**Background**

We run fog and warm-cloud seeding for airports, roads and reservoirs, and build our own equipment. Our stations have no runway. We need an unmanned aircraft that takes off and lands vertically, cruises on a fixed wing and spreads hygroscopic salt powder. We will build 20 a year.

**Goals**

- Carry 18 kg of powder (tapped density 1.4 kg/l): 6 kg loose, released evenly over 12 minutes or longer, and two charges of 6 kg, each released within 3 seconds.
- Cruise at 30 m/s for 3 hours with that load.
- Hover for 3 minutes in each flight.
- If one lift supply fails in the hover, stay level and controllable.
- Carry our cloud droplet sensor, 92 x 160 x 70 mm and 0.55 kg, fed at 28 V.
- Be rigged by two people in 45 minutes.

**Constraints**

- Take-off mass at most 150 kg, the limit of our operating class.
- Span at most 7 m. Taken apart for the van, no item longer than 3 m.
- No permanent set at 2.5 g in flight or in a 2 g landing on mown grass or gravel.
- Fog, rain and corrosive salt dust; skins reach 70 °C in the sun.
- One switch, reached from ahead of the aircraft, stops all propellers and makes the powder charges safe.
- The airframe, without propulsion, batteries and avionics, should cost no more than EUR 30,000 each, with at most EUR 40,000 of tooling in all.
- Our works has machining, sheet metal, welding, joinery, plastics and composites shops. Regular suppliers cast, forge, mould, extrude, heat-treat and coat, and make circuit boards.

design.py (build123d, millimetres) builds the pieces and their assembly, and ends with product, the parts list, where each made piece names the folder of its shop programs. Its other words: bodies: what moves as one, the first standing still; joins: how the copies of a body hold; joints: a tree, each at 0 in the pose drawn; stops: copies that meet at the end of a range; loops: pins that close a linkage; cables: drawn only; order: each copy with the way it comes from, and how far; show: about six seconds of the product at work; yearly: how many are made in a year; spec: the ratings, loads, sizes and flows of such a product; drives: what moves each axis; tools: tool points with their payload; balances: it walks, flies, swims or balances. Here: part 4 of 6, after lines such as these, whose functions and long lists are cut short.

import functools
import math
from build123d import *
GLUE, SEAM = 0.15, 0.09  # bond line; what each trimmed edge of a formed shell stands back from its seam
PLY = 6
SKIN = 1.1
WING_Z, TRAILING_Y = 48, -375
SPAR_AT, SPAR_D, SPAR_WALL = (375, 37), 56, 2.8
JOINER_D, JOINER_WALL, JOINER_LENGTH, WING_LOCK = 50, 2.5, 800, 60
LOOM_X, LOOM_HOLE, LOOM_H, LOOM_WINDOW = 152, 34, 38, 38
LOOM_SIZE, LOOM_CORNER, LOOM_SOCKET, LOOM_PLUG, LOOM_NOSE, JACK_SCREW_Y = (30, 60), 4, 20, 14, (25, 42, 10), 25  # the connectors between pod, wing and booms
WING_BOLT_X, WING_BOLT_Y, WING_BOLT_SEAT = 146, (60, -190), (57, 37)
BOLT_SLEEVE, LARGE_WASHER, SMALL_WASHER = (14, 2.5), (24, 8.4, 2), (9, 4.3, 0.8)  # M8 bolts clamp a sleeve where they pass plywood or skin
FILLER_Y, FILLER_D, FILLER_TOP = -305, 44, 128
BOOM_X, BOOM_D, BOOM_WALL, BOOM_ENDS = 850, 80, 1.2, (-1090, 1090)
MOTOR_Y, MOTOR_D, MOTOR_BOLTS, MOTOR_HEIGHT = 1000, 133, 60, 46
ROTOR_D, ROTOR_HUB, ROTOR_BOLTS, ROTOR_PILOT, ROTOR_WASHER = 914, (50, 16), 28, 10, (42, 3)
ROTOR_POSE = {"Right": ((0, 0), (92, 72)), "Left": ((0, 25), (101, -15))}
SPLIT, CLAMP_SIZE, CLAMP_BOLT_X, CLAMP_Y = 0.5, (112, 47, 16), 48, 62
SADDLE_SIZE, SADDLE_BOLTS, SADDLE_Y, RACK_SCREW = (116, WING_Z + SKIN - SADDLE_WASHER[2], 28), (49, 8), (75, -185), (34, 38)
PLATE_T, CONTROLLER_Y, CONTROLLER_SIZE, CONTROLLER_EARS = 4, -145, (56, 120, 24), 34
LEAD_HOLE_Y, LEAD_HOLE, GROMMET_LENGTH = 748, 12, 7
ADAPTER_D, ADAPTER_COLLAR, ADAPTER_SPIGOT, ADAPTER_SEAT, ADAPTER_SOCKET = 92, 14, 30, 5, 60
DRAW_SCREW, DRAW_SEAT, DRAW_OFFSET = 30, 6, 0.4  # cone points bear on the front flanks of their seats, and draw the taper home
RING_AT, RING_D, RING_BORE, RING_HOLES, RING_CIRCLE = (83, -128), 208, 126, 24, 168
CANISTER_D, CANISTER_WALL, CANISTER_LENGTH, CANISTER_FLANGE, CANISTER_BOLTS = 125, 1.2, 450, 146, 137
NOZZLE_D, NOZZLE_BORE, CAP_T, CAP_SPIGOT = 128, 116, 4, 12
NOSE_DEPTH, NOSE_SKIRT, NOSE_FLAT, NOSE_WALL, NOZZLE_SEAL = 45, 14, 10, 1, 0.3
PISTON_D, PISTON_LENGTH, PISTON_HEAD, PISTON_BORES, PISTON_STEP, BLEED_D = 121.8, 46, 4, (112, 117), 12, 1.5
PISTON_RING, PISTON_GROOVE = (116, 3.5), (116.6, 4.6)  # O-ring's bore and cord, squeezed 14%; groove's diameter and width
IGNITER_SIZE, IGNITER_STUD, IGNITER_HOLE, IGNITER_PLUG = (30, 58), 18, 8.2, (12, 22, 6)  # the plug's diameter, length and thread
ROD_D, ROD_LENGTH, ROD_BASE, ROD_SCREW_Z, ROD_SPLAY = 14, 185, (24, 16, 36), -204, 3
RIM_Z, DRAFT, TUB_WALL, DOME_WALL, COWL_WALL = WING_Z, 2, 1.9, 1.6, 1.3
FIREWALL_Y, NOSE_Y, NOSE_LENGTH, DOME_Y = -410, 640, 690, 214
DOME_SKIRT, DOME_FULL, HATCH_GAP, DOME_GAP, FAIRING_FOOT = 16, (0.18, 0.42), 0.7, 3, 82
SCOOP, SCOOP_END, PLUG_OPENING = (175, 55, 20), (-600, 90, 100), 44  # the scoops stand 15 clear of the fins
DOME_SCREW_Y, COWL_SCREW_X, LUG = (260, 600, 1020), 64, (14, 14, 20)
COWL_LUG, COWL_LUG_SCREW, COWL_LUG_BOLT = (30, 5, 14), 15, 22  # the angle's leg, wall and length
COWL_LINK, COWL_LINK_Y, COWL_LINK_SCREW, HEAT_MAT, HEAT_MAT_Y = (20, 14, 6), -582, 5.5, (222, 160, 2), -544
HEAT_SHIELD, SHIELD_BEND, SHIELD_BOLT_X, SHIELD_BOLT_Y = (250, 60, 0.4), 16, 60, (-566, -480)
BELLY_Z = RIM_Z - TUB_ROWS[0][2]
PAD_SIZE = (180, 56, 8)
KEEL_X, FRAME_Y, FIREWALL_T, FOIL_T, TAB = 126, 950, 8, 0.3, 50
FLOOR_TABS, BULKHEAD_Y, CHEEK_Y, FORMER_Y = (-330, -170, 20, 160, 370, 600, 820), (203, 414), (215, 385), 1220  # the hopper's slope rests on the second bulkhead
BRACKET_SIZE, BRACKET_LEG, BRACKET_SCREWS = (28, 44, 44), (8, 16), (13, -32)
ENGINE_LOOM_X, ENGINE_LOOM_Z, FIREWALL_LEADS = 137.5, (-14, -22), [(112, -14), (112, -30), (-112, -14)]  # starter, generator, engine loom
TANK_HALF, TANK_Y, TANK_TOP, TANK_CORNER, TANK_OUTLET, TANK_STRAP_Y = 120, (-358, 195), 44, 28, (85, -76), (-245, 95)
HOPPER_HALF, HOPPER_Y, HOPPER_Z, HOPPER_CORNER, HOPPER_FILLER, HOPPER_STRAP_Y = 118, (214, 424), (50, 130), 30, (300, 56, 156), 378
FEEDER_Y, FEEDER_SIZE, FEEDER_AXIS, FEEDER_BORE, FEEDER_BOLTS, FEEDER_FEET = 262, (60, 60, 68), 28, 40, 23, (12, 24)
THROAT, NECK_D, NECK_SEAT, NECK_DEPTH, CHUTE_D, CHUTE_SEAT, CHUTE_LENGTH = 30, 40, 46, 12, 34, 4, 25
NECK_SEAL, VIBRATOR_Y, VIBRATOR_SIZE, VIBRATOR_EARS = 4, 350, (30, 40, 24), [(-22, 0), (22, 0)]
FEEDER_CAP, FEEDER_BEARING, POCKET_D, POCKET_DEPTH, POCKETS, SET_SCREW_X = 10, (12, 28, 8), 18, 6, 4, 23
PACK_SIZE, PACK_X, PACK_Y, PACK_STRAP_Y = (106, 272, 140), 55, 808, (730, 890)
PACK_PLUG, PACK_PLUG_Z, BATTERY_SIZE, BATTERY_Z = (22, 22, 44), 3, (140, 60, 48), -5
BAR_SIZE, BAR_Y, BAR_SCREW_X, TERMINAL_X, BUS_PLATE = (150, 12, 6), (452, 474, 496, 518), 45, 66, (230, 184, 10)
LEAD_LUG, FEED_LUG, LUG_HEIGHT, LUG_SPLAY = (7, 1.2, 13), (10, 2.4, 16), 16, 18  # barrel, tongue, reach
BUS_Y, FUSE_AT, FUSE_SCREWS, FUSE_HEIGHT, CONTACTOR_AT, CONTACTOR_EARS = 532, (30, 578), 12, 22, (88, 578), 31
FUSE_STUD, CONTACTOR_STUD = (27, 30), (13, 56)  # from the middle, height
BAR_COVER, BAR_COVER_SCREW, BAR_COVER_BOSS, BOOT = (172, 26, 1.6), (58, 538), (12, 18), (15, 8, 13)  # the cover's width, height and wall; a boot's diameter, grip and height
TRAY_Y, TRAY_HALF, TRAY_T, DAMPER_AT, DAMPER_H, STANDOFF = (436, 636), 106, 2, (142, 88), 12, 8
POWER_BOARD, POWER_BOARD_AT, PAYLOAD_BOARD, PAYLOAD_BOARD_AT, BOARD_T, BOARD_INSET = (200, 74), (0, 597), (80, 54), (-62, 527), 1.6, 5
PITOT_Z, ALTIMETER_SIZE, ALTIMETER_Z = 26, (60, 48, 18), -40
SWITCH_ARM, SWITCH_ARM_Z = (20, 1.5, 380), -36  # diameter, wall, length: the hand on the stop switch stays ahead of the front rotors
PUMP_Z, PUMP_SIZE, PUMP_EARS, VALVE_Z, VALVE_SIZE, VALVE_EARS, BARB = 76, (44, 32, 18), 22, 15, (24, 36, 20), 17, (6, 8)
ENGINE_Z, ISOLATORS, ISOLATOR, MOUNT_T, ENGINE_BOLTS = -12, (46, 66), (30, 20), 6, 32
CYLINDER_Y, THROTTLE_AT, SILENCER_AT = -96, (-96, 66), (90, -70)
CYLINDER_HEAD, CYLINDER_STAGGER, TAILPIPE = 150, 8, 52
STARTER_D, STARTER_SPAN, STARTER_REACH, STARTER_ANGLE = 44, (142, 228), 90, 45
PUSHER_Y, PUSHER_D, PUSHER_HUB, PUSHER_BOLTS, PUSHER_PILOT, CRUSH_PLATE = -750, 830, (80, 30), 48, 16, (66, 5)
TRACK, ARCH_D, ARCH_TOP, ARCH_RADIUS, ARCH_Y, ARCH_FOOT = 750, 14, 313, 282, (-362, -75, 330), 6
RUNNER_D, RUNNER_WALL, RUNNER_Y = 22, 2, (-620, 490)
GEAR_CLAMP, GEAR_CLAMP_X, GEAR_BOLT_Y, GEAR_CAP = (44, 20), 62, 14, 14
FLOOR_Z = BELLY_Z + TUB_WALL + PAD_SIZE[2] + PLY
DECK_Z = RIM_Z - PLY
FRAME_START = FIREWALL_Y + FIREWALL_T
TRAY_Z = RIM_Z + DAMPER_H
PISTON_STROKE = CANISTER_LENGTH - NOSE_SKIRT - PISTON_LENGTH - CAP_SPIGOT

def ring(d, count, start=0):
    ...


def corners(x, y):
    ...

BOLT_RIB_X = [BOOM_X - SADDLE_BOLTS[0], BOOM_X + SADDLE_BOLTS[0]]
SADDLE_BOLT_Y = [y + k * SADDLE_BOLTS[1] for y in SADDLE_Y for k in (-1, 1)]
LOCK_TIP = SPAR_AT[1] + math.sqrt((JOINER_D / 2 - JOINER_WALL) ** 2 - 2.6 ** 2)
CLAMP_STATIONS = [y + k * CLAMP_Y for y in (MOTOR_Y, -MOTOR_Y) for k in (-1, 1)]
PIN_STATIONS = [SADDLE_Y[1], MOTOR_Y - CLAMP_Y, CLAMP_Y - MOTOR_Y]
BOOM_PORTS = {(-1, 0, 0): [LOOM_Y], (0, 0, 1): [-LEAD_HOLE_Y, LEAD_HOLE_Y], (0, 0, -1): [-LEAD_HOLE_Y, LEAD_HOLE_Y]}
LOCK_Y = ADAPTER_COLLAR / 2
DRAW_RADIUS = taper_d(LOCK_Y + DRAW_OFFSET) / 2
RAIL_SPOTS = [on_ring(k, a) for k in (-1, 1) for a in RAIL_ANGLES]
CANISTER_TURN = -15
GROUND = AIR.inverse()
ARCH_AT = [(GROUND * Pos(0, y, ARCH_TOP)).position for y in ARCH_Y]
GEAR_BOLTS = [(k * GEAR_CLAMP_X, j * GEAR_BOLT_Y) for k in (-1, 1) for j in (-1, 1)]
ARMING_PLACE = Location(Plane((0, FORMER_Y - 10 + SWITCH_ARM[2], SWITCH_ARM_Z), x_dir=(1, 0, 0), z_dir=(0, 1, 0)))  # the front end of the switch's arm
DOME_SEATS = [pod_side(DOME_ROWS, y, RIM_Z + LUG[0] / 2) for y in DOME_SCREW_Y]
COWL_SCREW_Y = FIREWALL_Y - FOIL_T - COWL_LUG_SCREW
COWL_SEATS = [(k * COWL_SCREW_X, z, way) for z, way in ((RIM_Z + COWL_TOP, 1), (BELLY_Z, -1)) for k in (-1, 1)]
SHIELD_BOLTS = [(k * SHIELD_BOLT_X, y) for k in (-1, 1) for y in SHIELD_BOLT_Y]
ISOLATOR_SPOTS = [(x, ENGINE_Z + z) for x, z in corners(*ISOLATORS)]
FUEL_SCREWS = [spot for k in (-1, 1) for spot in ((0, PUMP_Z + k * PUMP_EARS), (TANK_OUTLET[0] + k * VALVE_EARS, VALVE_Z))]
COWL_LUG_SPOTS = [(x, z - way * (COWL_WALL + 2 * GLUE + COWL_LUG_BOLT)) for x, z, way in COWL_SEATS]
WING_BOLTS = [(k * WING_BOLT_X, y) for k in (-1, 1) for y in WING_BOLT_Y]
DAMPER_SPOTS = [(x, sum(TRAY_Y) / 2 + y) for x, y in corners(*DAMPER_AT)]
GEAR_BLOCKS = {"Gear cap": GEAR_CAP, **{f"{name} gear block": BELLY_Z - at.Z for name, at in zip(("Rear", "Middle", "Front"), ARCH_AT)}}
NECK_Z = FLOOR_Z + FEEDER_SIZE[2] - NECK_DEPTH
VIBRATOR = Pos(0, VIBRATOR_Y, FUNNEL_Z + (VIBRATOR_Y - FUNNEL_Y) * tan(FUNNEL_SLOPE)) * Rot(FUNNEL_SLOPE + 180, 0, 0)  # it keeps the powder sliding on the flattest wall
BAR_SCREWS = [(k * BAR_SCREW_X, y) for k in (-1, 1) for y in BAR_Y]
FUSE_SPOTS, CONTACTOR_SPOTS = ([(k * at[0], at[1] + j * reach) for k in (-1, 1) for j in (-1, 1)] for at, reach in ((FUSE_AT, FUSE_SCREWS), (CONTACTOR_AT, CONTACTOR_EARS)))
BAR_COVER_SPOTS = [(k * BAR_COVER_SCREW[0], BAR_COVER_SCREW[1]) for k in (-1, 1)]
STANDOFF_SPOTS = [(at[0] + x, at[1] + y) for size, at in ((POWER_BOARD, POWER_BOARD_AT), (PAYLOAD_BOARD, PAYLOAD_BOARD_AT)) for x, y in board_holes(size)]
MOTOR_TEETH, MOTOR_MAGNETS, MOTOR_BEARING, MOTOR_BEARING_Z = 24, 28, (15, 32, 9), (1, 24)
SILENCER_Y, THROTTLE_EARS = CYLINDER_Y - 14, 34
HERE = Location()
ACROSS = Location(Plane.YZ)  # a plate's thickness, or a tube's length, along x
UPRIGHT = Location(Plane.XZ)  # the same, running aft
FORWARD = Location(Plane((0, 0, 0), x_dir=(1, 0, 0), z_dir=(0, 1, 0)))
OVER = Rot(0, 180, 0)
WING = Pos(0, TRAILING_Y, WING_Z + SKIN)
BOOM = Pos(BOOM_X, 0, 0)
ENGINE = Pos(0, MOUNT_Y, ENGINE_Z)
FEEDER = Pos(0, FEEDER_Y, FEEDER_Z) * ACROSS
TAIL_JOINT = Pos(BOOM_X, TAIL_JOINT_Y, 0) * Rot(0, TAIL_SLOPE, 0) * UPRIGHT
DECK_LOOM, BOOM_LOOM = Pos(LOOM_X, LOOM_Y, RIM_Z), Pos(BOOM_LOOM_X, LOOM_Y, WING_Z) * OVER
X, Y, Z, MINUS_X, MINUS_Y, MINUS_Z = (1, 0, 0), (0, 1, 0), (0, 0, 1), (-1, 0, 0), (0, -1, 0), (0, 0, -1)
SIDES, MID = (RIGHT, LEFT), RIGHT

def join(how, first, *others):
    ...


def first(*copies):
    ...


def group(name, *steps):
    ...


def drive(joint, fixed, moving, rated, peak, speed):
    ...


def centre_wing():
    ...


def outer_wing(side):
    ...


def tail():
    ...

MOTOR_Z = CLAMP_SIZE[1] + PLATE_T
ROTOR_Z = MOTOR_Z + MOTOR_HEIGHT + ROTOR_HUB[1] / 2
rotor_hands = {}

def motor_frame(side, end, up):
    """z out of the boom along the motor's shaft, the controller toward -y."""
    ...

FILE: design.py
def lift_unit(side, end, up):
    """A motor and its controller on their plate. Gives the group, and the steps that fit the rotor."""
    name = f"{side.name} {'front' if end > 0 else 'rear'} {'upper' if up > 0 else 'lower'} rotor".lower()
    at, hand = motor_frame(side, end, up), side.sign * end * up
    swung = Pos(side.sign * BOOM_X, end * MOTOR_Y, 0) * Rot(0, 0, ROTOR_POSE[side.name][end < 0][up < 0])
    shaft, base = swung * Rot(0, 90 - 90 * up, 0), at * Pos(0, 0, MOTOR_Z)
    plate = MID.place("Motor plate", at * Pos(0, 0, MOTOR_Z - PLATE_T / 2))
    stator, bell = MID.place("Lift motor stator", base), MID.place("Lift motor bell", shaft * Pos(0, 0, MOTOR_Z), body=name)
    motor = [stator, MID.place("Lift motor winding", base), *[MID.place("Lift motor bearing", base * Pos(0, 0, z)) for z in MOTOR_BEARING_Z], bell]
    controller = MID.place("Motor controller", base * Pos(0, CONTROLLER_Y, 0))
    unit = group(name + " unit", first(plate), MID.put(motor, at, Z, 20), MID.screws("ISO7380", 5, 10, base, [(x, y, -PLATE_T) for x, y in ring(MOTOR_BOLTS, 4, 45)], MINUS_Z),
                 MID.put(controller, at, Z, 30), MID.screws("ISO7380", 4, 8, base, [(k * CONTROLLER_EARS, CONTROLLER_Y, 3) for k in (-1, 1)], Z))
    rotor = MID.place("Rotor CCW" if hand > 0 else "Rotor CW", swung * Pos(0, 0, up * ROTOR_Z), body=name)
    face = shaft * Pos(0, 0, ROTOR_Z + ROTOR_HUB[1] / 2 + ROTOR_WASHER[1])
    washer = MID.place("Rotor washer", face * Pos(0, 0, -ROTOR_WASHER[1] / 2), body=name)
    MID.hinge(name, "airframe", swung * Pos(0, 0, up * ROTOR_Z), Z)
    drive(name, stator, bell, 8, 16, 4500 * 6)
    rotor_hands[name] = hand
    return unit, [MID.put(rotor, at, Z, 25), MID.put(washer, at, Z, 15), MID.screws("ISO4762", 4, 25, face, [(x, y, 0) for x, y in ring(ROTOR_BOLTS, 4, 45)], Z, name)]


def boom(side):
    """Gives the steps that build a boom and hang it under the wing, and those that fit its rotors."""
    tube_ = side.place("Boom", BOOM, "z")
    adapter, socket = side.place("Tail adapter", TAIL_JOINT, "y"), side.place("Tail socket", TAIL_JOINT * Pos(0, 0, -GLUE))
    nose = side.place("Boom nose", BOOM * Pos(0, BOOM_ENDS[1] + NOSE_DEPTH, 0) * UPRIGHT)
    join("glue", tube_, adapter, nose)
    join("glue", adapter, socket)
    seat = group(f"{side.name.lower()} adapter", first(adapter), side.put(socket, HERE, Y, 40))
    steps, rotors = [first(tube_), seat, side.put("@" + seat["group"], HERE, MINUS_Y, 40), side.put(nose, HERE, Y, 20)], []
    for way, stations in BOOM_PORTS.items():
        grommets = [side.place(f"Grommet {LOOM_HOLE}", BOOM * Location(Plane((0, y, 0), z_dir=way)) * Pos(0, 0, BOOM_D / 2 + 1.5 - GROMMET_LENGTH)) for y in stations]
        join("press", tube_, *grommets)
        steps.append(side.put(grommets, HERE, way, 12))
    halves = {}
    for piece, stations in (("Motor clamp", CLAMP_STATIONS), ("Saddle", SADDLE_Y)):
        for up, turns in ((1, [UPRIGHT] * 4), (-1, [FORWARD, FORWARD * OVER] * 2)):
            copies = [side.place(piece, BOOM * Pos(0, y, 0) * turn) for y, turn in zip(stations, turns)]
            halves.update({(y, up): copy for y, copy in zip(stations, copies)})
            steps.append(side.put(copies, HERE, (0, 0, up), 50))
    pins = [side.place("Clamp pin", BOOM * Pos(0, y, 0.5 - CLAMP_SIZE[1])) for y in PIN_STATIONS]
    for pin, y in zip(pins, PIN_STATIONS):
        join("press", pin, halves[y, -1])
    steps.append(side.put(pins, HERE, MINUS_Z, 20))
    for end in (1, -1):
        for up in (1, -1):
            unit, fitting = lift_unit(side, end, up)
            steps += [unit, side.put("@" + unit["group"], HERE, (0, 0, up), 30)]
            rotors += fitting
    bolts = [(k * CLAMP_BOLT_X, y) for k in (-1, 1) for y in CLAMP_STATIONS]
    steps += [side.screws("ISO4762", 5, 110, BOOM, [(x, y, MOTOR_Z) for x, y in bolts], Z), side.nuts(5, BOOM, [(x, y, -MOTOR_Z) for x, y in bolts], MINUS_Z)]
    name = f"{side.name.lower()} boom"
    studs = [(x, y) for x in BOLT_RIB_X for y in SADDLE_BOLT_Y]
    washers = [side.place("Washer M6", Pos(x, y, SADDLE_SIZE[1])) for x, y in studs]
    return [side.put(washers, HERE, MINUS_Z, 10), group(name, *steps), side.put("@" + name, HERE, MINUS_Z, 120),
            side.screws("ISO4762", 6, 110, HERE, [(x, y, -SADDLE_SIZE[1]) for x, y in studs], MINUS_Z),
            side.put(side.place("Loom plug", BOOM_LOOM), BOOM_LOOM, Z, 20),
            side.screws("ISO4762", 4, 20, BOOM_LOOM, [(0, k * JACK_SCREW_Y, LOOM_PLUG) for k in (-1, 1)], Z)], rotors


RACK_FRONT, RACK_REAR = SADDLE_Y[0] + SADDLE_SIZE[2] / 2, SADDLE_Y[1] - SADDLE_SIZE[2] / 2
CANISTER = BOOM * Pos(RING_AT[0], RACK_REAR - PLATE_T, RING_AT[1]) * UPRIGHT * Rot(0, 0, CANISTER_TURN)
ROD_PIVOT = BOOM * Pos(RING_AT[0], RACK_FRONT + PLATE_T + ROD_BASE[1] / 2, ROD_SCREW_Z) * Rot(0, -ROD_SPLAY, 0)


CANISTER_NOSE = CANISTER * Pos(0, 0, -CANISTER_LENGTH - NOSE_DEPTH)
IGNITER_SOCKET = CANISTER_NOSE * Pos(0, 0, NOSE_WALL - IGNITER_STUD + IGNITER_PLUG[2])


def canister(side):
    """The igniter's gas, made in the nose, drives the piston aft: the powder pushes the card seal off and leaves over the whole bore in about 2 s.
    A canister is unplugged and changed whole."""
    name = f"{side.name.lower()} canister"
    tube_, cap = side.place("Canister tube", CANISTER * OVER), side.place("Canister cap", CANISTER, "y")
    nose, igniter = side.place("Canister nose", CANISTER_NOSE), side.place("Igniter", CANISTER_NOSE * Pos(0, 0, NOSE_WALL))
    seal, head = side.place("Nozzle seal", CANISTER * Pos(0, 0, CAP_T)), CANISTER * Pos(0, 0, -CAP_SPIGOT - PISTON_STROKE)
    piston, o_ring = side.place("Piston", head, body=f"{name} piston"), side.place("Piston ring", head * Pos(0, 0, -PISTON_HEAD - PISTON_GROOVE[1] / 2), body=f"{name} piston")
    join("glue", tube_, cap, nose)
    join("glue", cap, seal)
    side.slide(f"{name} piston", head, Z, PISTON_STROKE, [piston, nose], [piston, cap], holds_by=[o_ring, tube_])
    return [group(name, first(tube_), side.put(cap, HERE, MINUS_Y, 20),
                  group(f"{name} cup", first(piston), side.put(o_ring, HERE, MINUS_Y, 12)), side.put(f"@{name} cup", HERE, Y, NOSE_SKIRT + PISTON_LENGTH + 10),
                  group(f"{name} nose", first(nose), side.put(igniter, HERE, MINUS_Y, 90), side.nuts(8, CANISTER_NOSE, [(0, 0, 0)], MINUS_Z)),
                  side.put(f"@{name} nose", HERE, Y, 20), side.put(seal, HERE, MINUS_Y, 5)),
            side.put(f"@{name}", HERE, MINUS_Y, CANISTER_LENGTH + NOSE_DEPTH + IGNITER_STUD + 10),
            side.screws("ISO7380", 4, 8, CANISTER, [(x, y, CAP_T) for x, y in ring(CANISTER_BOLTS, 3, 60)], Z),
            side.put(side.place("Igniter plug", IGNITER_SOCKET), HERE, Y, 15)]


def rack(side):
    front, rear = (side.place("Rack plate", BOOM * Pos(0, y, 0) * UPRIGHT) for y in (RACK_FRONT + PLATE_T / 2, RACK_REAR - PLATE_T / 2))
    rails = [side.place("Rack rail", BOOM * Pos(x, RACK_FRONT, z) * UPRIGHT) for x, z in RAIL_SPOTS]
    faces = ((RACK_FRONT + PLATE_T, Y), (RACK_REAR - PLATE_T, MINUS_Y))
    screws = lambda spots, y, way, aside=None: side.screws("ISO7380", 5, 12, BOOM, [(x, y, z) for x, z in spots], way, aside=aside)
    foot = ROD_PIVOT * Pos(0, 0, 8 - ROD_BASE[2])
    base, rod = side.place("Rod base", foot), side.place("Rod antenna", foot)
    name = side.name.lower()
    return [group(f"{name} rack", first(front), side.put(base, HERE, Y, 20), side.screws("ISO7380", 5, 16, BOOM, [(RING_AT[0], RACK_FRONT, ROD_SCREW_Z)], MINUS_Y),
                  side.put(rails, HERE, MINUS_Y, 20), screws(RAIL_SPOTS, *faces[0]), side.put(rear, HERE, MINUS_Y, 20), screws(RAIL_SPOTS, *faces[1])),
            side.put(f"@{name} rack", HERE, MINUS_Z, 40), *[screws([(k * RACK_SCREW[0], -RACK_SCREW[1]) for k in (-1, 1)], *face, (0, 0, -250)) for face in faces], side.put(rod, foot, MINUS_Z, 16)]


def feeder():
    housing, rotor = MID.place("Feeder housing", FEEDER), MID.place("Feeder rotor", FEEDER, body="feeder")
    chute = MID.place("Chute", Pos(0, FEEDER_Y, FLOOR_Z + CHUTE_SEAT - CHUTE_LENGTH))
    seal, plug = MID.place("Neck seal", Pos(0, FEEDER_Y, NECK_Z)), MID.place("Set screw M6x8", FEEDER * Pos(FEEDER_SIZE[1] / 2, 0, SET_SCREW_X) * Rot(0, 90, 0))
    join("glue", housing, chute, seal)
    steps = [first(housing), MID.put(chute, HERE, MINUS_Z, 10), MID.put(seal, HERE, Z, 20), MID.put(rotor, HERE, X, 80)]
    ends = [FEEDER * turn * Pos(0, 0, FEEDER_SIZE[0] / 2) for turn in (OVER, HERE)]
    for end in ends:
        cap, outer, inner = MID.place("Feeder cap", end), MID.place("Bearing outer ring", end), MID.place("Bearing inner ring", end, body="feeder")
        join("glue", cap, outer)
        join("press", rotor, inner)
        steps += [MID.put([outer, inner], end, Z, 15), MID.put(cap, end, Z, 15)]
    flange = ends[1] * Pos(0, 0, FEEDER_CAP)
    motor, shaft = MID.place("Feeder motor", flange), MID.place("Feeder motor shaft", flange, body="feeder")
    set_screw = MID.place("Set screw M4x16", FEEDER * Pos(18.5, 0, SET_SCREW_X) * Rot(0, 90, 0), body="feeder")
    bolts = corners(FEEDER_BOLTS, FEEDER_BOLTS - 1)
    MID.hinge("feeder", "airframe", FEEDER, Z)
    drive("feeder", motor, shaft, 3, 4, 100 * 6)
    return group("feeder", *steps, MID.screws("ISO4762", 4, 16, ends[0], [(x, y, FEEDER_CAP) for x, y in bolts], Z), MID.put([motor, shaft], flange, Z, 30),
                 MID.screws("ISO4762", 4, 20, flange, [(x, y, 4) for x, y in bolts], Z), MID.put(set_screw, FEEDER, X, 32), MID.put(plug, FEEDER, X, 12))


PUMP, VALVE = Pos(0, FRAME_START, PUMP_Z) * FORWARD, Pos(TANK_OUTLET[0], FRAME_START, VALVE_Z) * FORWARD


def firewall():
    """The firewall with what it carries; pump and valve are on its cool side."""
    hot = FIREWALL_Y - FOIL_T
    wall, foil_ = (MID.place(piece, Pos(0, y, 0) * UPRIGHT) for piece, y in (("Firewall", FIREWALL_Y + FIREWALL_T / 2), ("Firewall foil", FIREWALL_Y - FOIL_T / 2)))
    sleeves, washers, isolators = ([MID.place(piece, Pos(x, y, z) * turn) for x, z in ISOLATOR_SPOTS]
                                   for piece, y, turn in (("Firewall sleeve", FIREWALL_Y, FORWARD), ("Large washer M8", FRAME_START, FORWARD), ("Isolator", hot, UPRIGHT)))
    grommets = [MID.place(f"Grommet {LEAD_HOLE}", Pos(x, hot - 1.5, z) * FORWARD) for x, z in FIREWALL_LEADS]
    lugs = [MID.place("Cowl lug", Location(Plane((x, hot, z - way * (COWL_WALL + 2 * GLUE)), x_dir=MINUS_Y, z_dir=(way, 0, 0)))) for x, z, way in COWL_SEATS]
    shims = [MID.place("Washer M4", Pos(x, FRAME_START, z) * FORWARD) for x, z in COWL_LUG_SPOTS]
    join("glue", wall, foil_, *sleeves)
    join("press", wall, *grommets)
    return wall, group("firewall", first(wall), MID.put(sleeves, HERE, Y, 15), MID.put(foil_, HERE, MINUS_Y, 10), MID.put(isolators + lugs + grommets, HERE, MINUS_Y, 30),
                       MID.screws("ISO4762", 4, 20, HERE, [(x, hot - COWL_LUG[1], z) for x, z in COWL_LUG_SPOTS], MINUS_Y), MID.put(washers + shims, HERE, Y, 15),
                       MID.nuts(8, HERE, [(x, FRAME_START + LARGE_WASHER[2], z) for x, z in ISOLATOR_SPOTS], Y), MID.nuts(4, HERE, [(x, FRAME_START + SMALL_WASHER[2], z) for x, z in COWL_LUG_SPOTS], Y),
                       MID.put([MID.place("Fuel pump", PUMP), MID.place("Fuel valve", VALVE)], HERE, Y, 30), MID.screws("TAPPING", 2.9, 9.5, HERE, [(x, FRAME_START + 2, z) for x, z in FUEL_SCREWS], Y))


def pod():
    tub, floor = MID.place("Tub", HERE), MID.place("Floor", Pos(0, 0, FLOOR_Z - PLY / 2))
    upright = lambda piece, y: MID.place(piece, Pos(0, y, 0) * UPRIGHT)
    bulkheads = [upright("Bulkhead", y) for y in BULKHEAD_Y]
    wall, wall_group = firewall()
    nose, former_ = upright("Nose frame", FRAME_Y + PLY / 2), upright("Nose former", FORMER_Y + PLY / 2)
    pads = [MID.place("Gear pad", Pos(0, at.Y, FLOOR_Z - PLY - PAD_SIZE[2] / 2)) for at in ARCH_AT]
    altimeter, deck = MID.place("Radar altimeter", Pos(0, FRAME_Y + PLY + ALTIMETER_SIZE[1] / 2, ALTIMETER_Z) * OVER), MID.place("Deck", Pos(0, 0, RIM_Z - PLY / 2))
    pitot, switch = MID.place("Pitot", Pos(0, FORMER_Y - 10, PITOT_Z) * FORWARD), MID.place("Arming switch", ARMING_PLACE)
    arm = MID.place("Switch arm", ARMING_PLACE * Pos(0, 0, -SWITCH_ARM[2]))
    join("glue", floor, *bulkheads, *pads)
    join("glue", nose, altimeter)  # foam tape
    join("glue", arm, tub, former_, switch)  # the switch is set in sealant
    join("glue", tub, wall, nose, former_, deck, *pads)
    join("glue", former_, pitot, deck)
    steps = [first(floor), MID.put(pads, HERE, MINUS_Z, 20), MID.put(bulkheads, HERE, Z, 20)]
    for side in SIDES:
        keel = side.place("Keel", Pos(KEEL_X + PLY / 2, 0, 0) * ACROSS, "z")
        cheeks = [side.place("Cheek", Pos(0, y, 0) * UPRIGHT, "z") for y in CHEEK_Y]
        brackets = [side.place("Wing bracket", Pos(KEEL_X + PLY, y, DECK_Z) * UPRIGHT, "z") for y in WING_BOLT_Y]
        join("glue", keel, floor, *bulkheads, wall, nose, deck, *cheeks)
        join("glue", tub, *cheeks)
        steps += [side.put(keel, HERE, X, 20), side.put(cheeks + brackets, HERE, X, 20),
                  side.screws("ISO7380", 5, 12, HERE, [(KEEL_X, y + k * BRACKET_SCREWS[0], DECK_Z + BRACKET_SCREWS[1]) for y in WING_BOLT_Y for k in (-1, 1)], MINUS_X)]
    steps += [wall_group, MID.put("@firewall", HERE, MINUS_Y, 30), MID.put(nose, HERE, Y, 20), MID.put(altimeter, HERE, Y, 10)]
    dampers = [MID.place("Damper", Pos(x, y, RIM_Z)) for x, y in DAMPER_SPOTS]
    lugs = [side.place("Hatch lug", seat * Pos(0, 0, -DOME_WALL - 0.5 - LUG[1] / 2) * Rot(90, 0, 0) * Pos(0, 0, -LUG[2] / 2)) for side in SIDES for seat in DOME_SEATS]
    antenna = MID.place("Satellite antenna", Pos(0, FORMER_Y + 16, RIM_Z))
    inserts = [*[MID.place("Wing sleeve", Pos(x, y, DECK_Z)) for x, y in WING_BOLTS], *[side.place("Loom socket", DECK_LOOM) for side in SIDES]]
    seal = MID.place("Rim seal", Pos(0, 0, RIM_Z - HATCH_GAP))
    join("glue", deck, *lugs, antenna, *inserts)
    join("glue", tub, seal)
    return [first(tub), group("frame", *steps), MID.put("@frame", HERE, Z, 230), MID.put(former_, HERE, Z, 120), MID.put(pitot, HERE, Y, 130), MID.put(arm, HERE, Y, 110), MID.put(switch, ARMING_PLACE, Z, 40),
            group("deck", first(deck), MID.put(dampers + lugs + inserts + [antenna], HERE, Z, 25), MID.nuts(4, HERE, [(x, y, DECK_Z) for x, y in DAMPER_SPOTS], MINUS_Z)), MID.put("@deck", HERE, Z, 80),
            MID.put(seal, HERE, Z, 30), feeder(), MID.put("@feeder", HERE, Z, 200), MID.screws("ISO7380", 4, 12, HERE, [(x, FEEDER_Y + y, FLOOR_Z - PLY) for x, y in corners(*FEEDER_FEET)], MINUS_Z)]


def gear():
    arches = [MID.place("Arch", GROUND * Pos(0, y, 0)) for y in ARCH_Y]
    steps = []
    for side in SIDES:
        at = GROUND * Pos(TRACK / 2, 0, RUNNER_D / 2)
        runner = side.place("Runner", at * Pos(0, RUNNER_Y[0], 0) * FORWARD)
        plugs = [side.place("Runner plug", at * Pos(0, y, 0) * turn) for y, turn in zip(RUNNER_Y, (UPRIGHT, FORWARD))]
        join("glue", runner, *plugs)
        steps += [side.put(runner, GROUND, MINUS_Z, 30), side.put(plugs[0], GROUND, MINUS_Y, 20), side.put(plugs[1], GROUND, Y, 20),
                  side.screws("ISO7380", 4, 30, at, [(RUNNER_D / 2, y, 0) for y in ARCH_Y], X), side.nuts(4, at, [(-RUNNER_D / 2, y, 0) for y in ARCH_Y], MINUS_X)]
    blocks, caps, bolts = [], [], []
    for name, at in zip(list(GEAR_BLOCKS)[1:], ARCH_AT):
        stations = [Pos(k * GEAR_CLAMP_X, at.Y, at.Z) * ACROSS for k in (-1, 1)]
        blocks += [MID.place(name, station) for station in stations]
        caps += [MID.place("Gear cap", station * Rot(0, 0, 180)) for station in stations]
        length = 5 * round((FLOOR_Z - PLY - at.Z + GEAR_CAP) / 5)
        bolts.append(MID.screws("ISO4762", 5, length, HERE, [(x, at.Y + y, at.Z - GEAR_CAP) for x, y in GEAR_BOLTS], MINUS_Z))
    return [MID.put(blocks, HERE, MINUS_Z, 20), MID.put(arches, HERE, MINUS_Z, 30), MID.put(caps, HERE, MINUS_Z, 20), *bolts, *steps]


BUS_Z = FLOOR_Z + BUS_PLATE[2]
BAR_TOP = BUS_Z + BAR_SIZE[2]
FUSE_STUDS, CONTACTOR_STUDS = ([(at[0], at[1] + k * reach, BUS_Z + high) for k in (1, -1)] for at, (reach, high) in ((FUSE_AT, FUSE_STUD), (CONTACTOR_AT, CONTACTOR_STUD)))


def lead_lug(y, layer):
    """Two lugs lie under the screw at each end of a bar."""
    return Pos(TERMINAL_X, y, BAR_TOP + layer * LEAD_LUG[1]) * Rot(0, 0, (2 * layer - 1) * LUG_SPLAY)


AVIONICS = {"Autopilot": ((0, 467), (90, 50, 22)), "Engine controller": ((10, 527), (52, 50, 18)), "Radio": ((72, 527), (56, 50, 18))}


def equipment():
    strap = lambda piece, y: MID.place(piece, Pos(0, y, 0))
    tank, fitting = MID.place("Tank", HERE), MID.place("Tank fitting", Pos(TANK_OUTLET[0], TANK_Y[0], TANK_OUTLET[1]) * UPRIGHT)
    hopper, lid = MID.place("Hopper", HERE), MID.place("Hopper cap", Pos(0, HOPPER_FILLER[0], HOPPER_FILLER[2]))
    packs = [side.place("Lift pack", Pos(PACK_X, PACK_Y, FLOOR_Z)) for side in SIDES]
    battery = MID.place("Backup battery", Pos(0, FRAME_Y + PLY, BATTERY_Z) * FORWARD)
    straps = [([strap("Tank strap", y) for y in TANK_STRAP_Y], [tank], "Floor-1"), ([strap("Hopper strap", HOPPER_STRAP_Y)], [hopper], "Floor-1"),
              ([strap("Pack strap", y) for y in PACK_STRAP_Y], packs, "Floor-1"), ([MID.place("Battery strap", Pos(0, FRAME_Y, BATTERY_Z) * FORWARD)], [battery], "Nose frame-1")]
    for bands, held, panel in straps:
        for band in bands:
            join("tie", band, *held)  # cinched through its buckle and closed by hook and loop
            join("glue", band, panel)
    join("press", tank, fitting)
    nuts, vibrator = [MID.place("Well nut", VIBRATOR * Pos(*spot)) for spot in VIBRATOR_EARS], MID.place("Vibrator", VIBRATOR * Pos(0, 0, 1))
    join("press", hopper, lid, *nuts)
    plate = MID.place("Bus plate", Pos(0, BUS_Y, BUS_Z - BUS_PLATE[2] / 2))
    bars = [MID.place("Bus bar", Pos(0, y, BUS_Z + BAR_SIZE[2] / 2)) for y in BAR_Y]
    switchgear = [side.place(piece, Pos(*at, BUS_Z)) for piece, at in (("Lift fuse", FUSE_AT), ("Contactor", CONTACTOR_AT)) for side in SIDES]
    lugs = [[side.place("Lead lug", lead_lug(y, layer), "y") for side in SIDES for y in BAR_Y] for layer in (0, 1)]
    lugs[0] += [SIDES[k // 2].place("Feed lug", Pos(0, y, BAR_TOP), "y") for k, y in enumerate(BAR_Y)]
    cover = MID.place("Bar cover", Pos(0, 0, BUS_Z))
    boots = [[side.place("Boot", Pos(x, y, z - BOOT[1])) for x, y, z in studs] for studs in (FUSE_STUDS, CONTACTOR_STUDS) for side in SIDES]
    for unit, pair in zip(switchgear, boots):
        join("press", unit, *pair)
    join("glue", "Floor-1", plate)
    down = lambda standard, d, length, spots, z: MID.screws(standard, d, length, HERE, [(x, y, z) for x, y in spots], Z)
    tray = MID.place("Tray", Pos(0, 0, TRAY_Z + TRAY_T / 2))
    standoffs = [MID.place("Standoff", Pos(x, y, TRAY_Z)) for x, y in STANDOFF_SPOTS]
    boards = [MID.place(piece, Pos(*at, TRAY_Z + STANDOFF)) for piece, at in (("Power board", POWER_BOARD_AT), ("Payload board", PAYLOAD_BOARD_AT))]
    boxes = [MID.place(piece, Pos(*at, TRAY_Z + TRAY_T)) for piece, (at, _) in AVIONICS.items()]
    join("press", tray, *standoffs)
    join("glue", tray, *boxes)  # foam tape
    return [group("tank", first(tank), MID.put(fitting, HERE, MINUS_Y, 15)), MID.put("@tank", HERE, Z, 180),
            group("hopper", first(hopper), MID.put(nuts, VIBRATOR, Z, 15), MID.put(vibrator, VIBRATOR, Z, 10), MID.screws("ISO7380", 4, 12, VIBRATOR, [(x, y, 3) for x, y in VIBRATOR_EARS], Z)),
            MID.put("@hopper", HERE, Z, 120), MID.put(lid, HERE, Z, 25),
            group("power bay", first(plate), MID.put(bars + switchgear, HERE, Z, 20), down("ISO4762", 4, 14, BAR_SCREWS, BAR_TOP),
                  down("ISO4762", 4, 30, FUSE_SPOTS, BUS_Z + FUSE_HEIGHT), down("ISO7380", 4, 12, CONTACTOR_SPOTS, BUS_Z + 3), *[MID.put(layer, HERE, Z, 25) for layer in lugs],
                  down("ISO7380", 6, 10, [(k * TERMINAL_X, y) for k in (-1, 0, 1) for y in BAR_Y], BAR_TOP + FEED_LUG[1]),
                  MID.put([cover, *sum(boots, [])], HERE, Z, 30), down("ISO4762", 4, 35, BAR_COVER_SPOTS, BUS_Z + BAR_COVER[1])), MID.put("@power bay", HERE, Z, 180),
            MID.put(packs, HERE, Z, 180), MID.put(battery, HERE, Z, 100), {"put": [band for bands, *_ in straps for band in bands], "in_place": "threaded"},
            group("avionics", first(tray), MID.put(standoffs, HERE, MINUS_Z, 12), MID.put(boards + boxes, HERE, Z, 20), down("ISO7380", 3, 8, STANDOFF_SPOTS, TRAY_Z + STANDOFF + BOARD_T)),
            MID.put("@avionics", HERE, Z, 30), down("ISO7380", 4, 6, DAMPER_SPOTS, TRAY_Z + TRAY_T)]


STARTER = ENGINE * UPRIGHT * Rot(0, 0, -STARTER_ANGLE)
LATCH = ENGINE * UPRIGHT * Rot(0, 0, STARTER_ANGLE)
SPARK_PLUGS = [ENGINE * Pos(k * CYLINDER_HEAD, CYLINDER_Y + k * CYLINDER_STAGGER, 0) * Rot(0, 90 * k, 0) for k in (1, -1)]

def engine():
    """Gives the steps that mount the engine, and those that fit cowl and pusher."""
    case, crank = MID.place("Engine", ENGINE), MID.place("Crank", ENGINE * UPRIGHT, body="pusher")
    cans = [side.place("Silencer", ENGINE * Pos(SILENCER_AT[0], SILENCER_Y, SILENCER_AT[1])) for side in SIDES]
    starter, latch, caps = MID.place("Starter", STARTER), MID.place("Crank latch", LATCH), [MID.place("Plug cap", at) for at in SPARK_PLUGS]
    mount = MID.place("Engine mount", ENGINE * Pos(0, MOUNT_T / 2, 0) * UPRIGHT)
    throat = ENGINE * Pos(0, *THROTTLE_AT)
    throttle = [MID.place("Throttle body", throat), MID.place("Butterfly", throat, body="throttle")]
    hub = Pos(0, PUSHER_Y, ENGINE_Z)
    pusher, face = MID.place("Pusher", hub * FORWARD, body="pusher"), hub * UPRIGHT * Pos(0, 0, PUSHER_HUB[1] / 2 + CRUSH_PLATE[1])
    plate = MID.place("Crush plate", face * Pos(0, 0, -CRUSH_PLATE[1] / 2), body="pusher")
    upper, lower = MID.place("Upper cowl", HERE), MID.place("Lower cowl", HERE)
    mat, shield = (MID.place(piece, Pos(0, 0, BELLY_Z + COWL_WALL + z)) for piece, z in (("Heat mat", 0), ("Heat shield", HEAT_MAT[2])))
    links = [side.place("Cowl link", Pos(SCOOP[0] - COWL_WALL - 0.8 - COWL_LINK[2], COWL_LINK_Y, ENGINE_Z) * Rot(0, 90, 0)) for side in SIDES]
    seam = lambda up: [side.screws("ISO7380", 4, 8, HERE, [(SCOOP[0] + 0.2, COWL_LINK_Y, ENGINE_Z + up * COWL_LINK_SCREW)], X) for side in SIDES]
    join("glue", lower, mat)
    # On the skids the pusher's circle is only 11 off the ground, so the engine is started, and stopped, in the hover or on a stand.
    # Before the landing its controller inches the crank with the starter until the crank sensor reads level, where a dowel has put the blades.
    # There the compression holds it one way, and the starter's gears, through their freewheel, the other, until the latch's bolt locks it both ways.
    # The controller pushes the bolt out only when the crank stands still; without current a spring draws it back.
    MID.hinge("pusher", "airframe", hub, MINUS_Y)
    MID.hinge("throttle", "airframe", throat, X, range=[0, 80])
    drive("pusher", case, crank, 22, 25, 5800 * 6)
    drive("throttle", *throttle, 1, 1.5, 270)
    return ([group("engine", first(case, crank, starter, latch, *caps, *cans), MID.put(mount, HERE, Y, 20), MID.screws("ISO4762", 6, 16, ENGINE, [(x, MOUNT_T, z) for x, z in corners(ENGINE_BOLTS, ENGINE_BOLTS)], Y)),
             MID.put("@engine", HERE, MINUS_Y, 30), MID.screws("ISO4762", 8, 16, ENGINE, [(x, 0, z) for x, z in corners(*ISOLATORS)], MINUS_Y),
             MID.put(throttle, HERE, Z, 30), MID.screws("ISO4762", 5, 12, throat, [(0, k * THROTTLE_EARS, 50 - THROTTLE_AT[1]) for k in (-1, 1)], Z)],
            [group("lower cowl", first(lower), MID.put([mat, *links], HERE, Z, 120), *seam(-1), MID.put(shield, HERE, Z, 120),
                   MID.screws("ISO7380", 4, 10, HERE, [(x, y, BELLY_Z - 0.1) for x, y in SHIELD_BOLTS], MINUS_Z),
                   MID.nuts(4, HERE, [(x, y, BELLY_Z + COWL_WALL + HEAT_MAT[2] + HEAT_SHIELD[2]) for x, y in SHIELD_BOLTS], Z)),
             MID.put("@lower cowl", HERE, MINUS_Z, 130), MID.put(upper, HERE, Z, 130), *seam(1),
             *[MID.screws("ISO7380", 4, 12, HERE, [(x, COWL_SCREW_Y, z + up * GLUE) for x, z, way in COWL_SEATS if way == up], (0, 0, up)) for up in (1, -1)],
             MID.put(pusher, HERE, MINUS_Y, 45), MID.put(plate, HERE, MINUS_Y, 15), MID.screws("ISO4762", 6, 50, face, [(x, y, 0) for x, y in ring(PUSHER_BOLTS, 6, 30)], Z, "pusher")])


def build():
    """Lays out the whole aircraft; gives the order of assembly."""
    steps = pod() + gear() + equipment()
    mounting, closing = engine()
    steps += [*mounting, centre_wing(), MID.put("@centre wing", HERE, Z, 260)]
    for y, seat in zip(WING_BOLT_Y, WING_BOLT_SEAT):
        steps.append(MID.screws("ISO4762", 8, seat + 23, HERE, [(k * WING_BOLT_X, y, WING_Z + SKIN + seat) for k in (-1, 1)], Z))
    filler = MID.place("Filler cap", Pos(0, FILLER_Y, FILLER_TOP))
    join("press", "Tank-1", filler)
    steps += [MID.put(filler, HERE, Z, 30)]
    for side in SIDES:
        hanging, rotors = boom(side)
        # The lock screw passes the near walls of spar and joiner. Its head stays clear, and its tip presses the joiner's far wall up against the spar, as the lift does.
        steps += [*hanging, outer_wing(side), side.put(f"@{side.name.lower()} wing", HERE, X, JOINER_LENGTH // 2 + 20),
                  side.screws("ISO7380", 6, WING_LOCK, WING, [(BOLT_RIB_X[1], SPAR_AT[0], LOCK_TIP - WING_LOCK)], MINUS_Z, aside=(150, 0, 0)), *rack(side), *canister(side)]
        closing += rotors
    steps += [tail(), MID.put("@tail", HERE, MINUS_Y, ADAPTER_SOCKET + 10)]
    for side in SIDES:
        for up in (1, -1):
            seat = TAIL_JOINT * Location(Plane((0, 0, LOCK_Y), z_dir=(0, up, 0))) * Pos(0, 0, DRAW_RADIUS - DRAW_SEAT / 2 + DRAW_OFFSET + 0.75 + DRAW_SCREW)
            steps.append(side.put(side.place("Draw screw", seat), seat, Z, DRAW_SCREW + 4))
    steps += [MID.put(MID.place("Dome", HERE), HERE, Z, 130), *[side.screws("ISO7380", 4, 12, seat, [(0, 0, 0.2)], Z) for side in SIDES for seat in DOME_SEATS]]
    return steps + closing


order = build()


# ---------------------------------------------------------------- Cables

BOARD_TOP = TRAY_Z + STANDOFF + BOARD_T
POWER_PLUGS = {"generator": (80, -28), "battery": (-80, 28), "Right wing": (92, 11), "Right tail": (92, -11), "Left wing": (-92, 11), "Left tail": (-92, -11),
               "autopilot A": (-22, -31), "autopilot B": (-4, -31), "payload": (-74, -29), "engine": (-47, -29), "radio": (14, -31),
               "arming": (64, 29), "Right contactor": (22, 31), "Left contactor": (-22, 31), "pitot": (0, 31)}
PAYLOAD_PLUGS = {"supply": (17, 21), "sensor": (-14, 20), "feeder": (19, -20), "Right igniter": (-3, -20), "Left igniter": (-20, -20)}
LANE, DROP_X, TRUNK_Z, SPAN_Z, TOP_Z = 6.5, 116, -40, WING_Z + SKIN + LOOM_H, 112
RED, BLACK, GREY, BLUE, YELLOW, ORANGE = (f"{colour} rubber" for colour in ("red", "black", "grey", "blue", "yellow", "orange"))
